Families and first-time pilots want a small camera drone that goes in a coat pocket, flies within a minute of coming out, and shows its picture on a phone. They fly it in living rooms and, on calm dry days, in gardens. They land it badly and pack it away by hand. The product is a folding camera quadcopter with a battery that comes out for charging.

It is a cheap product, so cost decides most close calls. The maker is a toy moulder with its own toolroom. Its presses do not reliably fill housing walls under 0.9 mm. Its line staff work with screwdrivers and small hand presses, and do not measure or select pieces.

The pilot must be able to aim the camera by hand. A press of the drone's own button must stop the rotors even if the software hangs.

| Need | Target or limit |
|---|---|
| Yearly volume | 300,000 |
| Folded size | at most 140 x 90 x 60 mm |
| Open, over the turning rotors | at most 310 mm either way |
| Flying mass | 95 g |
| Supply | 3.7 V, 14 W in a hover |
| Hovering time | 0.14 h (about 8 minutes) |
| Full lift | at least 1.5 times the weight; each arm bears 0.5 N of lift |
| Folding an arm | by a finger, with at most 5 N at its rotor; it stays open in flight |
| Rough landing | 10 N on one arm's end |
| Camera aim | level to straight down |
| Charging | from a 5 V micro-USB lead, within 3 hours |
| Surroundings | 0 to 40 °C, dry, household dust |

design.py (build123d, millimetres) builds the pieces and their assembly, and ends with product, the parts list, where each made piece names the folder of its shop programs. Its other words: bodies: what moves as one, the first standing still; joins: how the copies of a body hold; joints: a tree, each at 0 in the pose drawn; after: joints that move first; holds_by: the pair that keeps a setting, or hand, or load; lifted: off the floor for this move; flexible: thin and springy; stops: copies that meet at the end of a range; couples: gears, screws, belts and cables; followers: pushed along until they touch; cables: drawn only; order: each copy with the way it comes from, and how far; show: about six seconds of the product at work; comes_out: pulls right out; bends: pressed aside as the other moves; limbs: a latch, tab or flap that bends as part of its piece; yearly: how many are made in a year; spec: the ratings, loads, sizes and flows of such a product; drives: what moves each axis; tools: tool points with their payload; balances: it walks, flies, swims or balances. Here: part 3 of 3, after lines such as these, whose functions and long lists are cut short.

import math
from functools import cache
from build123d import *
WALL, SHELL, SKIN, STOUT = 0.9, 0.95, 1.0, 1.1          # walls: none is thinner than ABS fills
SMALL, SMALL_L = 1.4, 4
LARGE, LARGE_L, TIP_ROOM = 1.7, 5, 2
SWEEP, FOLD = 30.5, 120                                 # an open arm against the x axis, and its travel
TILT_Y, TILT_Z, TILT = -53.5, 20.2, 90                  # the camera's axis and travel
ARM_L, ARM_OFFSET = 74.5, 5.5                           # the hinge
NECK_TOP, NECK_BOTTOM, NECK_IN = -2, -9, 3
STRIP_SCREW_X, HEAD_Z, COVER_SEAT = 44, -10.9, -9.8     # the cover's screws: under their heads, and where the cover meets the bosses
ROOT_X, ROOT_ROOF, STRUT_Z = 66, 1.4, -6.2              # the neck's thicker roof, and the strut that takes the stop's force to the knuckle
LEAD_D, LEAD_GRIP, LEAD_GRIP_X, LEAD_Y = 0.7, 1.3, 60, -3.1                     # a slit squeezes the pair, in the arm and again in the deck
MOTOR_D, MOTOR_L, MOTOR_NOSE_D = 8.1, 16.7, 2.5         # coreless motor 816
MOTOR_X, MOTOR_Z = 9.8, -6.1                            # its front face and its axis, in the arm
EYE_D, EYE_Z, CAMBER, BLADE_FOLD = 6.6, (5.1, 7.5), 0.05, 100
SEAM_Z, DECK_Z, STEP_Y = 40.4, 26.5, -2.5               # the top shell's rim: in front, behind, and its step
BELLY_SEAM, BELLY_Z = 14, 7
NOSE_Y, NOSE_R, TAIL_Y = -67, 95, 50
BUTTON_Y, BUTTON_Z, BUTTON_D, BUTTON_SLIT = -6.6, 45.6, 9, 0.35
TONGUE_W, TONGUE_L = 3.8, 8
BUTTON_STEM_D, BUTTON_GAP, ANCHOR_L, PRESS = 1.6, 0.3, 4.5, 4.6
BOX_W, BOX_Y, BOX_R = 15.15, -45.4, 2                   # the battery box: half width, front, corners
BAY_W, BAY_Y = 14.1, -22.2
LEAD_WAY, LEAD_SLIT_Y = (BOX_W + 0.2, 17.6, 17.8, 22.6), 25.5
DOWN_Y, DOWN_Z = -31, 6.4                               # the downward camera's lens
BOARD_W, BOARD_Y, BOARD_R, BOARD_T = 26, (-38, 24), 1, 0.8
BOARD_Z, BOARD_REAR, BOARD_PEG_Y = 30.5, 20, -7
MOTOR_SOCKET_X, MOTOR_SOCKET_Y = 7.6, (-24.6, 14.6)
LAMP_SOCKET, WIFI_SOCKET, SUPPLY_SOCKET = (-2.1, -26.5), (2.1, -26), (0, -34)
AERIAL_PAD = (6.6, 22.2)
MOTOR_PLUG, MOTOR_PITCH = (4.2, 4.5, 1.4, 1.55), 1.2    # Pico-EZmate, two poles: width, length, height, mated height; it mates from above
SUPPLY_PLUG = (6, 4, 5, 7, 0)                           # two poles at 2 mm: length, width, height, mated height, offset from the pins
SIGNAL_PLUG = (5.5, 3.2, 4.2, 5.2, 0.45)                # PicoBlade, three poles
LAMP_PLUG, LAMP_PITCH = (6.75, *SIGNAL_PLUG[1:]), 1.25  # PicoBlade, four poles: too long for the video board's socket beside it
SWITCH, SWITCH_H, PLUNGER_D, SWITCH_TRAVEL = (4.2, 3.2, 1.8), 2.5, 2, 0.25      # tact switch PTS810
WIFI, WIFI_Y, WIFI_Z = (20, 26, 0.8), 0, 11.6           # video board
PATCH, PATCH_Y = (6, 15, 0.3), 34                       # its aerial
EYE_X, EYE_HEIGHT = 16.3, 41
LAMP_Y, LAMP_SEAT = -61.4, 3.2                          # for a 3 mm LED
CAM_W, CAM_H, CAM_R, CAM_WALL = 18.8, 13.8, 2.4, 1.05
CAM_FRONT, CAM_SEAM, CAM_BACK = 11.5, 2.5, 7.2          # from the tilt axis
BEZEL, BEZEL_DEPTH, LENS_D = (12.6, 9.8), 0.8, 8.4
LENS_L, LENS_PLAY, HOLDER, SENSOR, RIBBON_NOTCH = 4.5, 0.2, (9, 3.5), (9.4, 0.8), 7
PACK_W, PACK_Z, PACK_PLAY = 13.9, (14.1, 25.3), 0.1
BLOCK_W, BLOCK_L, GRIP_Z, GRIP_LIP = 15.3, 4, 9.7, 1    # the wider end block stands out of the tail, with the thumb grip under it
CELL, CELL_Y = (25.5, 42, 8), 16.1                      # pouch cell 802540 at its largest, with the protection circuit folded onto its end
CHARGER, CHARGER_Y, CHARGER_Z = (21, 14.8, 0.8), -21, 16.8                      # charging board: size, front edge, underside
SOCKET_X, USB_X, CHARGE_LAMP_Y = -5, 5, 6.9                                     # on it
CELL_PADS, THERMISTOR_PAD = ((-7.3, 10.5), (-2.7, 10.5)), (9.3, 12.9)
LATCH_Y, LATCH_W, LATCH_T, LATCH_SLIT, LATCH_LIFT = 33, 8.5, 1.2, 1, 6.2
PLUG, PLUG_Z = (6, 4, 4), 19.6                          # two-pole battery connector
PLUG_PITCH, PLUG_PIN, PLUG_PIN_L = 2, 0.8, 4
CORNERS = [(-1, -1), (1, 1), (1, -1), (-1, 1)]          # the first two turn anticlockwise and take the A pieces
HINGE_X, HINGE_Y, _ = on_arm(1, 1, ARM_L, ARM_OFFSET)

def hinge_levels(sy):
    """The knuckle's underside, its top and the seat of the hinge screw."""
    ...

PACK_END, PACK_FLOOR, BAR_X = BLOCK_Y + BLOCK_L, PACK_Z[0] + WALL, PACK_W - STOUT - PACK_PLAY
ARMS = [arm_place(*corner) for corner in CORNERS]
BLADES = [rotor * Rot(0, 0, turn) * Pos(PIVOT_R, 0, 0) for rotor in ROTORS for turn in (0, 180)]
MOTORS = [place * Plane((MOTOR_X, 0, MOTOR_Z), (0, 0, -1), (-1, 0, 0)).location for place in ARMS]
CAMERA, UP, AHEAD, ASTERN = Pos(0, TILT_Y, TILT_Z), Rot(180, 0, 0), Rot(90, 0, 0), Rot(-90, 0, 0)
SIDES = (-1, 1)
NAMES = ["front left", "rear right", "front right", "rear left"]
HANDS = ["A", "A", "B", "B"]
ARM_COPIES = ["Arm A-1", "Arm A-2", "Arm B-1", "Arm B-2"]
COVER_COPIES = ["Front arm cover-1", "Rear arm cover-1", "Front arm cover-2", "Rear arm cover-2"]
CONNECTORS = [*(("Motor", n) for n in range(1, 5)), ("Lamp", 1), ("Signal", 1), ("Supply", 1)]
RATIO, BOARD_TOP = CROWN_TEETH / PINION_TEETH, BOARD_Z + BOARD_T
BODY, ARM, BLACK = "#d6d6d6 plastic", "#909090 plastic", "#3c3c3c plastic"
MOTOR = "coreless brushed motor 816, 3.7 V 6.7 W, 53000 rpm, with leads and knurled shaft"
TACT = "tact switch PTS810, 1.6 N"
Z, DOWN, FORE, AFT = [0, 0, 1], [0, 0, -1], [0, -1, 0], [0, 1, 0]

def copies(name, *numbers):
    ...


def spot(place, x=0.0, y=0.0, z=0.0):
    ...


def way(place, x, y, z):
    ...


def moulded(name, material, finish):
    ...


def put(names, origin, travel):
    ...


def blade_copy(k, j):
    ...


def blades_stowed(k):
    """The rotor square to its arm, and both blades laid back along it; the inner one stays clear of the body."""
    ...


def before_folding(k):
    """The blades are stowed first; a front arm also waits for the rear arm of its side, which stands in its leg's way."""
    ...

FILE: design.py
def arm_steps(k):
    n = k + 1
    return [{"group": f"motor {n}", "steps": [{"put": [f"Motor can-{n}", f"Motor shaft-{n}"]}, put(f"Pinion-{n}", way(ARMS[k], -1, 0, 0), 6)]},
            {"group": f"shaft {n}", "steps": [{"put": [f"Rotor shaft-{n}"]}, put(f"Crown wheel-{n}", Z, 18)]},
            {"group": f"cover {n}", "steps": [{"put": [COVER_COPIES[k]]}, put(f"Motor pad-{n}", Z, 8)]},
            # The hub is pressed on while the shaft's head is still open to the anvil; the cover comes after it
            {"group": f"{NAMES[k]} arm", "steps": [
                {"put": [ARM_COPIES[k]]}, put(f"Bush-{2 * n - 1}", Z, 6), put(f"Bush-{2 * n}", DOWN, 8), put(f"@motor {n}", DOWN, 14),
                put(f"@shaft {n}", DOWN, 18), put(f"Hub-{n}", Z, 7),
                put(f"@cover {n}", DOWN, 12), put(copies("Cover screw", 3 * n - 2, 3 * n - 1, 3 * n), DOWN, 8),
                put([blade_copy(k, 0), blade_copy(k, 1)], Z, 8), put(f"Hub cap-{n}", Z, 6), put(f"Cap screw-{n}", Z, 6)]}]


def spun(turns):
    return {f"{NAMES[k]} rotor": (360 if HANDS[k] == "A" else -360) * turns for k in range(4)}


def folded(end, angle):
    return {f"{end} {side} fold": angle for side in ("left", "right")}

def cable(d, colour, *legs):
    """A cable through legs (body, point, point, ...); a point is (x, y, z), or (x, y, z, direction)."""
    return {"d": d, "finish": f"{colour} rubber", "through": [[body, [round(v, 2) for v in p[:3]], *p[3:]] for body, *points in legs for p in points]}


def motor_lead(k, strand, colour):
    """From the motor along the keel, through the grip, under the strut and up beside the knuckle. Above the neck lies a free loop, which gives the
    11 mm that folding takes by bending alone; a rear lead then rises through the deck's slit, which holds it."""
    sx, sy = CORNERS[k]
    gap, side = 0.8 * strand, (LEAD_GRIP / 2) * (0.5 - strand)
    along = [(MOTOR_X + MOTOR_L, 1.2 - 3 * gap, MOTOR_Z, 0), (34, -1 - 1.7 * gap, MOTOR_Z, -0.25), (STRIP_SCREW_X, -3 - gap, MOTOR_Z, 0),
             (LEAD_GRIP_X, LEAD_Y + side, MOTOR_Z, 0), (68.5, -2 - gap, STRUT_Z - 0.7, 0.15)]
    in_arm = [(*spot(ARMS[k], x, sx * sy * y, h), way(ARMS[k], 1, sx * sy * slope, 0)) for x, y, h, slope in along]
    in_arm += [spot(ARMS[k], 72.4 + gap / 2, sx * sy * (-0.9 - gap), -6), (*spot(ARMS[k], ARM_L + gap, sx * sy * (0.1 + 0.1 * gap), NECK_TOP), Z)]
    pin, mouth = MOTOR_SOCKET_X + MOTOR_PITCH * (0.5 - strand), MOTOR_SOCKET_Y[sy > 0] + sy * MOTOR_PLUG[1] / 2
    if sy < 0:
        inside = [(16.6, -31.2 + gap, 42.3), (13 - gap, -34.5, 42.3), (pin + 2.2, -41, 39), (pin + 0.5, -37, 35, AFT)]
    else:
        slit = (LEAD_WAY[0] + LEAD_GRIP / 2 + side, LEAD_SLIT_Y - 0.8, DECK_Z - WALL / 2, Z)
        inside = [(20.4 - gap, 33, 19.8), (20.2 - gap, 37.6, 21.4), (18.2 - gap / 2, 34, 23.6 - gap), (16.4, 28, 22.6 - gap), slit,
                  (14.3, 24.8 - gap, 32.5), (pin + 2, 23.8 - gap, 35.3), (pin + 0.3, 20.3, 33.2)]
    plug = (pin, mouth, BOARD_TOP + 0.9, [0, -sy, 0])
    return cable(LEAD_D, colour, (f"{NAMES[k]} arm", *in_arm), ("frame", *((sx * x, *rest) for x, *rest in (*inside, plug))))


def lamp_lead(side, anode):
    """From one leg of an eye lamp to the lamp plug: the anodes take its outer poles, the cathodes the inner ones."""
    x, (px, py), top = side * (EYE_X + (1.27 if anode else -1.27)), LAMP_SOCKET, BOARD_TOP + LAMP_PLUG[3]
    pole = py + side * LAMP_PITCH * (1.5 if anode else 0.5)
    return cable(0.6, "red" if anode else "black", ("frame", (x, LAMP_Y + 5, EYE_HEIGHT, AFT), (0.55 * x, -46, 43), (0.3 * x, -33, 42.5),
                                                    (px, pole, top, DOWN)))


def battery_lead(pole, colour):
    """From the bay's plug up the shaft and over the board's front edge to the supply plug, with slack to plug it in.
    Pole 0 is plus: the left contact of the pack's socket, and the rear one of the supply socket."""
    x, y = SOCKET_X + (pole - 0.5) * PLUG_PITCH, SUPPLY_SOCKET[1] + (0.5 - pole) * PLUG_PITCH
    return cable(1.5, colour, ("frame", (x, BAY_Y - PLUG[1], PLUG_Z, FORE), (x, -34, PLUG_Z + 0.5), (x + 3, -42.8, 28, Z), (x + 3.5, -43.2, 38, Z),
                               (x + 4, -38 - pole, 42.8 - pole), (SUPPLY_SOCKET[0], y, BOARD_TOP + SUPPLY_PLUG[3], DOWN)))


WIFI_FRONT, WIFI_TOP = WIFI_Y - WIFI[1] / 2, WIFI_Z + WIFI[2]
SENSOR_BACK = LENS_L + HOLDER[1] + SENSOR[1]

product = {
    "name": "Folding camera quadcopter",
    "yearly": 300000,
    "pieces": {
        **moulded("Top shell", "ABS", BODY), **moulded("Lower shell", "ABS", BODY), **moulded("Belly cover", "ABS", BODY),
        **moulded("Power button", "ABS", BODY),
        **moulded("Visor", "PC", "#3a3a9c plastic"), **moulded("Light guide", "PC", "#a9b6d8 plastic"),
        **moulded("Arm A", "ABS", ARM), **moulded("Arm B", "ABS", ARM), **moulded("Front arm cover", "ABS", ARM), **moulded("Rear arm cover", "ABS", ARM),
        **moulded("Pinion", "PA6", "white plastic"), **moulded("Crown wheel", "acetal (POM)", "white plastic"), **moulded("Hub", "PA6", "black plastic"),
        **moulded("Hub cap", "PA6", "black plastic"),
        **moulded("Blade A", "PP", BLACK), **moulded("Blade B", "PP", BLACK),
        **moulded("Camera front", "ABS", ARM), **moulded("Camera back", "ABS", ARM), **moulded("Left cheek", "ABS", ARM), **moulded("Right cheek", "ABS", ARM),
        **moulded("Battery tray", "ABS", ARM), **moulded("Battery lid", "ABS", ARM),
        "Rotor shaft": {"folder": "rotor_shaft", "material": "stainless steel 304", "finish": "stainless steel"},
        "Detent leaf": {"folder": "detent_leaf", "material": "stainless spring steel 301", "finish": "stainless steel", "flexible": True},
        "Flight board": {"folder": "flight_board", "material": "FR4", "finish": "green plastic"},
        "Charging board": {"folder": "charging_board", "material": "FR4", "finish": "green plastic"},
        "Motor can": {"bought": MOTOR, "material": "steel", "finish": "nickel", "grams": 3.4},
        "Motor shaft": {"bought": MOTOR, "material": "steel", "finish": "steel", "grams": 0.7},
        "Motor pad": {"bought": "self-adhesive silicone foam pad 7 x 5 x 1.3", "material": "foam", "finish": "black rubber", "grams": 0.01},
        "Bush": {"bought": "oiled sintered bronze flanged bush 1.5 x 3 x 2.5", "material": "sintered bronze", "finish": "bronze", "grams": 0.1},
        "Friction ring": {"bought": "ORING 4x1", "material": "rubber NBR", "finish": "black rubber"},
        "Eye lamp": {"bought": "LED 3", "finish": "white plastic"},
        "Camera module": {"bought": "camera module 2.8 V with 120 degree lens and ribbon", "material": "PC", "finish": "black plastic", "grams": 0.7},
        "WiFi board": {"bought": "WiFi video module 3.7 V 1 W for two cameras", "material": "FR4", "finish": "blue plastic", "grams": 1.8},
        "WiFi aerial": {"bought": "2.4 GHz adhesive patch antenna with coaxial lead", "material": "copper", "finish": "copper", "grams": 0.1},
        "Switch case": {"bought": TACT, "material": "PA6", "finish": "steel", "grams": 0.05},
        "Switch plunger": {"bought": TACT, "material": "PA6", "finish": "black plastic", "grams": 0.01},
        "Motor socket": {"bought": "Pico-EZmate 78171 socket, two poles, 3 A", "material": "PA6", "finish": "black plastic", "grams": 0.04},
        "Motor plug": {"bought": "Pico-EZmate 78172 plug, two poles, 3 A on 28 AWG", "material": "PA6", "finish": "black plastic", "grams": 0.03},
        "Supply socket": {"bought": "upright keyed two-pole socket of the BT2.0 kind, 9 A (15 A for seconds)", "material": "PA6", "finish": "white plastic", "grams": 0.15},
        "Supply plug": {"bought": "keyed two-pole plug of the BT2.0 kind, 9 A (15 A for seconds)", "material": "PA6", "finish": "white plastic", "grams": 0.12},
        "Lamp socket": {"bought": "PicoBlade 53047 socket, four poles, 1 A", "material": "PA6", "finish": "white plastic", "grams": 0.08},
        "Lamp plug": {"bought": "PicoBlade 51021 plug, four poles, 1 A", "material": "PA6", "finish": "white plastic", "grams": 0.05},
        "Signal socket": {"bought": "PicoBlade 53047 socket, three poles, 1 A", "material": "PA6", "finish": "white plastic", "grams": 0.06},
        "Signal plug": {"bought": "PicoBlade 51021 plug, three poles, 1 A", "material": "PA6", "finish": "white plastic", "grams": 0.04},
        "Battery plug": {"bought": "two-pole panel plug of the BT2.0 kind, 9 A (15 A for seconds), with 20 AWG leads", "material": "PA6",
                         "finish": "white plastic", "grams": 0.3},
        "Cell": {"bought": "lithium polymer pouch cell 802540, 3.7 V 650 mAh 25C, with 15 A protection circuit and 10k thermistor", "material": "aluminium",
                 "finish": "aluminium", "grams": 15},
        "Cell tape": {"bought": "double-sided foam tape 18 x 30 x 0.8", "material": "foam", "finish": "white rubber", "grams": 0.05},
        "Pack socket": {"bought": "angled two-pole socket of the BT2.0 kind, 9 A (15 A for seconds)", "material": "PA6", "finish": "white plastic", "grams": 0.15},
        "USB socket": {"bought": "micro-USB B socket, Molex 47346", "material": "steel", "finish": "nickel", "grams": 0.2},
        **{f"{use} screw": {"bought": f"TAPPING {SMALL}x{SMALL_L}"} for use in ("Cover", "Camera", "Cheek", "Board", "WiFi")},
        "Cap screw": {"bought": f"TAPPING {SMALL}x{SMALL_L}", "finish": "blackened steel"},
        **{f"{use} screw": {"bought": f"TAPPING {LARGE}x{LARGE_L}"} for use in ("Belly", "Shell")},
    },
    "bodies": {
        "frame": ["Lower shell-1"],
        **{f"{NAMES[k]} arm": [ARM_COPIES[k], COVER_COPIES[k], f"Motor can-{k + 1}", f"Motor pad-{k + 1}", *copies("Bush", 2 * k + 1, 2 * k + 2),
                               *copies("Cover screw", 3 * k + 1, 3 * k + 2, 3 * k + 3)] for k in range(4)},
        **{f"{NAMES[k]} motor": [f"Motor shaft-{k + 1}", f"Pinion-{k + 1}"] for k in range(4)},
        **{f"{NAMES[k]} rotor": [f"{name}-{k + 1}" for name in ("Rotor shaft", "Crown wheel", "Hub", "Hub cap", "Cap screw")] for k in range(4)},
        **{f"{NAMES[k]} blade {j + 1}": [blade_copy(k, j)] for k in range(4) for j in range(2)},
        "camera": ["Camera front-1", "Camera back-1", "Camera module-1", *copies("Camera screw", 1, 2)],
        "battery": ["Battery tray-1", "Battery lid-1", "Cell-1", "Cell tape-1", "Charging board-1", "Pack socket-1", "USB socket-1"],
        "plunger": ["Switch plunger-1"],
    },
    "joins": [
        *([f"Bush-{2 * k + j}", ARM_COPIES[k], "press"] for k in range(4) for j in (1, 2)),
        *([f"{a}-{n}", f"{b}-{n}", "press"] for n in range(1, 5)
          for a, b in (("Pinion", "Motor shaft"), ("Crown wheel", "Rotor shaft"), ("Hub", "Rotor shaft"))),
        *([f"Eye lamp-{n}", "Visor-1", "glue"] for n in (1, 2)),
        ["Light guide-1", "Top shell-1", "glue"], ["Power button-1", "Top shell-1", "glue"],
        ["Camera module-1", "Camera front-1", "glue"], ["Camera module-2", "Belly cover-1", "glue"],
        # Pads, aerial and tape are self-adhesive
        *([f"Motor pad-{k + 1}", COVER_COPIES[k], "glue"] for k in range(4)), ["WiFi aerial-1", "Belly cover-1", "glue"],
        ["Cell tape-1", "Battery tray-1", "glue"], ["Cell-1", "Cell tape-1", "glue"],
        # The plugs go in and come out by hand, held by their friction locks
        *([f"{kind} plug-{n}", f"{kind} socket-{n}", "press"] for kind, n in CONNECTORS),
        *([f"{kind} socket-{n}", "Flight board-1", "solder"] for kind, n in CONNECTORS),
        ["Switch case-1", "Flight board-1", "solder"], ["Pack socket-1", "Charging board-1", "solder"], ["USB socket-1", "Charging board-1", "solder"],
        ["Battery lid-1", "Battery tray-1", "snap"],
    ],
    "joints": [
        *({"name": f"{NAMES[k]} fold", "type": "hinge", "on": "frame", "moves": f"{NAMES[k]} arm", "at": [sx * HINGE_X, sy * HINGE_Y, hinge_levels(sy)[2]],
           "axis": [0, 0, -sx * sy],
           "range": [0, FOLD], "after": before_folding(k), "holds_by": [f"Detent leaf-{k + 1}", ARM_COPIES[k]], "lifted": True}
          for k, (sx, sy) in enumerate(CORNERS)),
        *({"name": f"{NAMES[k]} rotor", "type": "hinge", "on": f"{NAMES[k]} arm", "moves": f"{NAMES[k]} rotor", "at": spot(ARMS[k], z=-4),
           "axis": Z} for k in range(4)),
        *({"name": f"{NAMES[k]} motor", "type": "hinge", "on": f"{NAMES[k]} arm", "moves": f"{NAMES[k]} motor", "at": spot(MOTORS[k]),
           "axis": way(ARMS[k], 1, 0, 0)} for k in range(4)),
        # The blades swing freely, and the spin flings them out straight
        *({"name": f"{NAMES[k]} blade {j + 1}", "type": "hinge", "on": f"{NAMES[k]} rotor", "moves": f"{NAMES[k]} blade {j + 1}",
           "at": spot(BLADES[2 * k + j], z=sum(EYE_Z) / 2), "axis": Z,
           "range": [-BLADE_FOLD, BLADE_FOLD], "holds_by": "load"} for k in range(4) for j in range(2)),
        {"name": "camera tilt", "type": "hinge", "on": "frame", "moves": "camera", "at": spot(CAMERA), "axis": [1, 0, 0], "range": [0, TILT],
         "holds_by": ["Friction ring-2", "Camera front-1"]},
        {"name": "battery", "type": "slide", "on": "frame", "moves": "battery", "at": [0, TAIL_Y, PLUG_Z], "axis": [0, 1, 0],
         "range": [0, TAIL_Y - BAY_Y + 3], "comes_out": True,
         "after": {"battery latch": LATCH_LIFT}},
        {"name": "power switch", "type": "slide", "on": "frame", "moves": "plunger", "at": [0, BUTTON_Y, BOARD_Z + BOARD_T + 1], "axis": DOWN,
         "range": [0, SWITCH_TRAVEL]},
    ],
    "limbs": [
        {"name": "battery latch", "of": "Battery tray-1", "box": [[-LATCH_W - 0.4, LATCH_Y, GRIP_Z - GRIP_LIP - 0.5], [LATCH_W + 0.4, PACK_END + 1, PACK_FLOOR + 0.5]],
         "at": [0, LATCH_Y, PACK_Z[0] + LATCH_T / 2], "axis": [1, 0, 0], "range": [0, LATCH_LIFT]},
        {"name": "power button", "of": "Power button-1",
         "box": [[-BUTTON_D, BUTTON_Y - BUTTON_D, BOARD_Z + 2], [BUTTON_D, BUTTON_Y + TONGUE_L - STOUT - 0.1, BUTTON_Z + 1]],
         "at": [0, BUTTON_Y + TONGUE_L - STOUT - 0.1, BUTTON_Z - STOUT / 2], "axis": [1, 0, 0], "range": [0, PRESS]},
    ],
    "followers": [{"joint": "power switch", "between": ["Switch plunger-1", "power button"], "toward": -1}],
    "stops": [{"joint": f"{NAMES[k]} fold", "at": at, "between": [ARM_COPIES[k], "Lower shell-1"]} for k in range(4) for at in (0, FOLD)]
    + [{"joint": "camera tilt", "at": at, "between": ["Camera front-1", "Right cheek-1"]} for at in (0, TILT)],
    "bends": [[f"Detent leaf-{k + 1}", ARM_COPIES[k]] for k in range(4)],
    "couples": [{"follows": f"{NAMES[k]} motor", "drive": f"{NAMES[k]} rotor", "ratio": RATIO,
                 "between": [f"Pinion-{k + 1}", f"Crown wheel-{k + 1}"]} for k in range(4)],
    # 0.555 mN m an ampere through 5:1 at 85%: rated at 2 A, peak at 3 A while the rotor gathers speed.
    # A rotor hovers at 5800 rpm and 2.7 mN m (1.3 A), and gives 0.48 N at 7800 rpm and 4.9 mN m (2.2 A): together 1.8 times the weight
    "drives": [{"joint": f"{NAMES[k]} rotor", "by": [f"Motor can-{k + 1}", f"Motor shaft-{k + 1}"], "rated": 0.0044, "peak": 0.0067, "speed": 46800,
                "brake": False} for k in range(4)],
    "tools": [{"on": "Camera module-1", "at": spot(CAMERA, y=-CAM_FRONT), "payload_kg": 0}],
    "balances": True,
    # Rails
    #   VBAT  3.7 V from the cell through its protection circuit (15 A), the battery plug and the supply plug J1:
    #         3.8 A in a hover, 9.2 A for seconds at full thrust, 12.4 A while all four rotors gather speed
    #   VSYS  3.7 V, 0.35 A from VBAT through the soft power switch Q5, which the button SW1 turns on and the processor holds
    #   +3V0  3.0 V, 0.03 A from VSYS through the regulator U2: processor, gyro, barometer and receiver, all on the flight board
    #   +5V   0.3 A from the pack's micro-USB socket, only for the charger U1 on the charging board, which reads the cell's thermistor;
    # Loads
    #   four motors   VBAT, low-side switches Q1 to Q4, 3 A diodes, 3 A plugs J2 to J5, two 28 AWG leads each. The processor reads each motor's own
    #                 shunt, R15 to R18, in every pulse: it holds the motor to 3 A while it gathers speed and to 2.2 A after, and takes 0.3 s at 3 A as a stall
    #   eye lamps     VSYS, 15 mA, switch Q7, four-pole plug J6; the tail lamp D7 is on the board
    #   video board   VSYS, 0.27 A, with its serial line on the three-pole plug J7; it feeds both cameras at 2.8 V through their ribbons
    #   stopping      the processor turns Q1 to Q4 off at the transmitter's stop key, a stall or a lost signal. The button needs no firmware:
    #                 through D6 it holds the processor in reset, so R1 to R4 pull the gates low at once and R6 lets go of VSYS, which
    #                 drops on release; the processor takes hold of VSYS only after a cold start
    "cables": [
        # The outboard lead comes first. Plus, red or white, is pin 1 of every motor plug: outboard at an A arm, inboard at a B arm
        *(motor_lead(k, strand, colour) for k in range(4) for strand, colour in enumerate(("red", "blue") if HANDS[k] == "A" else ("black", "white"))),
        *(lamp_lead(side, anode) for side in SIDES for anode in (True, False)),
        battery_lead(0, "red"), battery_lead(1, "black"),
        # The cell's leads, and that of its thermistor
        *(cable(d, colour, ("battery", (x, CELL_Y - CELL[1] / 2, PACK_FLOOR + z, FORE), (x, CHARGER_Y + y, CHARGER_Z + CHARGER[2], DOWN)))
          for (x, y), d, z, colour in zip((*CELL_PADS, THERMISTOR_PAD), (1.5, 1.5, 0.6), (7.6, 7.6, 7.2), ("red", "black", "yellow"))),
        # The video board's lead: its three cores are drawn as one
        cable(1.2, "white", ("frame", (8.4, WIFI_FRONT + 0.5, WIFI_TOP + 0.6, FORE), (8, -24, WIFI_TOP + 0.7, FORE), (6.6, -34, 19), (5, -41, 30, Z),
                             (4.6, -38, 37), (3.4, -30, 40, AFT), (*WIFI_SOCKET, BOARD_TOP + SIGNAL_PLUG[3], DOWN))),
        # Ribbons of the front camera, with a loop for its tilt, and of the downward camera: 6 wide, and drawn by their thickness
        cable(0.3, "orange", ("camera", (*spot(CAMERA, 0, BEZEL_DEPTH - 0.2 - CAM_FRONT + SENSOR_BACK, -2.5), AFT),
                              (*spot(CAMERA, 0, CAM_SEAM + 0.8, -CAM_H / 2 + 0.5), DOWN)),
              ("frame", (0, BOX_Y - 2.8, 11.6, AFT), (0, BOX_Y - 1.4, 14.2, Z), (0, BOX_Y + 1, 16.6, AFT), (2.5, DOWN_Y + 4, 16.2, AFT),
               (2.5, BAY_Y - 1, WIFI_TOP + 0.6, AFT), (0, WIFI_FRONT, WIFI_TOP + 0.6, AFT))),
        cable(0.3, "orange", ("frame", (0, DOWN_Y + SENSOR[0] / 2, DOWN_Z + SENSOR_BACK - 0.4, AFT), (2.5, BAY_Y - 1.6, BELLY_SEAM - 1),
                              (0, WIFI_FRONT, WIFI_Z - 0.6, AFT))),
        # The receiver's quarter-wave wire, whose free end is taped into the tail, and the coaxial lead of the video board's aerial
        cable(0.6, "white", ("frame", (*AERIAL_PAD, BOARD_TOP, Z), (2.5, 28, 37), (0, 46, 39.2))),
        cable(1.1, "grey", ("frame", (0, WIFI_FRONT + WIFI[1], WIFI_Z + WIFI[2] / 2, AFT), (0, PATCH_Y - 4, BELLY_Z + WALL + PATCH[2] + 0.5, AFT))),
    ],
    "order": [
        *(step for k in range(4) for step in arm_steps(k)),
        {"group": "flight board", "steps": [{"put": ["Flight board-1"]}, put(["Switch case-1", "Switch plunger-1"], Z, 5),
                                            put([f"{kind} socket-{n}" for kind, n in CONNECTORS], Z, 5)]},
        {"group": "visor", "steps": [{"put": ["Visor-1"]}, put(copies("Eye lamp", 1, 2), [0, 1, 0], 8)]},
        {"group": "top shell", "steps": [{"put": ["Top shell-1"]}, put(["Light guide-1", "Power button-1"], DOWN, 22)]},
        {"group": "camera", "steps": [{"put": ["Camera front-1"]}, put("Camera module-1", [0, 1, 0], 16), put("Camera back-1", [0, 1, 0], 6),
                                      put(copies("Camera screw", 1, 2), [0, 1, 0], 9),
                                      put("Friction ring-1", [-1, 0, 0], 6), put("Friction ring-2", [1, 0, 0], 6), put("Left cheek-1", [-1, 0, 0], 6),
                                      put("Right cheek-1", [1, 0, 0], 6)]},
        # The camera goes on first, so that its ribbon is plugged in before the belly is closed
        {"group": "lower shell", "steps": [{"put": ["Lower shell-1"]}, put("@camera", FORE, 25),
                                           put(copies("Cheek screw", 1, 2), FORE, 20)]},
        {"group": "charging board", "steps": [{"put": ["Charging board-1"]}, put(["Pack socket-1", "USB socket-1"], Z, 5)]},
        {"group": "battery", "steps": [{"put": ["Battery tray-1"]}, put("@charging board", Z, 10), put("Cell tape-1", Z, 12), put("Cell-1", Z, 12),
                                       put("Battery lid-1", Z, 13)]},
        {"put": ["Belly cover-1"]}, put(["Camera module-2", "WiFi aerial-1"], Z, 14), put("WiFi board-1", Z, 10), put(copies("WiFi screw", 1, 2), Z, 8),
        put("Battery plug-1", Z, 8), put("@rear right arm", Z, 12), put("@rear left arm", Z, 12), put(copies("Detent leaf", 2, 4), Z, 10),
        # With the lower shell held above the belly, the rear motors' plugs are passed up through its keyholes, and the supply plug up its shaft
        put("@lower shell", Z, 20), put(copies("Belly screw", 1, 2, 3, 4), DOWN, 14),
        put("@front left arm", Z, 12), put("@front right arm", Z, 12), put(copies("Detent leaf", 1, 3), Z, 10),
        put("@flight board", Z, 14), put(copies("Board screw", 1, 2, 3, 4), Z, 14), put("@visor", Z, 8),
        put([f"{kind} plug-{n}" for kind, n in CONNECTORS], Z, 10), put("@top shell", Z, 22),
        put(copies("Shell screw", 1, 2, 3, 4), DOWN, 12), put(copies("Shell screw", 5, 6), DOWN, 36),
        put("@battery", AFT, 78),
    ],
    "show": [
        {"move": {"power button": PRESS}, "seconds": 0.2},
        {"move": {"power button": 0}, "seconds": 0.1},
        {"light": True, "seconds": 0.2},
        {"move": {**spun(3), "camera tilt": TILT}, "seconds": 1.3, "steady": True},
        {"move": {**spun(6), "camera tilt": 0}, "seconds": 1.3, "steady": True},
        {"move": {joint: spun(6).get(joint, 0) + angle for k in range(4) for joint, angle in blades_stowed(k).items()}, "seconds": 0.6},
        {"move": folded("rear", FOLD), "seconds": 0.7},
        {"move": folded("front", FOLD), "seconds": 0.7},
        {"move": folded("front", 0), "seconds": 0.5},
        {"move": folded("rear", 0), "seconds": 0.5},
        {"move": {joint: spun(6).get(joint, 0) for k in range(4) for joint in blades_stowed(k)}, "seconds": 0.4},
    ],
    # The flying mass is an estimate, and the plan's size depends on where the blades stand. Loads: full thrust, and a finger that folds an arm
    "spec": {"grams": 95, "size": [None, None, 53], "volts": 3.7, "watts": 14, "run_hours": 0.14,
             "loads": [*({"on": f"Hub-{n}", "newtons": 0.5, "way": Z} for n in range(1, 5)), *({"joint": f"{name} fold", "newtons": 5} for name in NAMES)]},
}
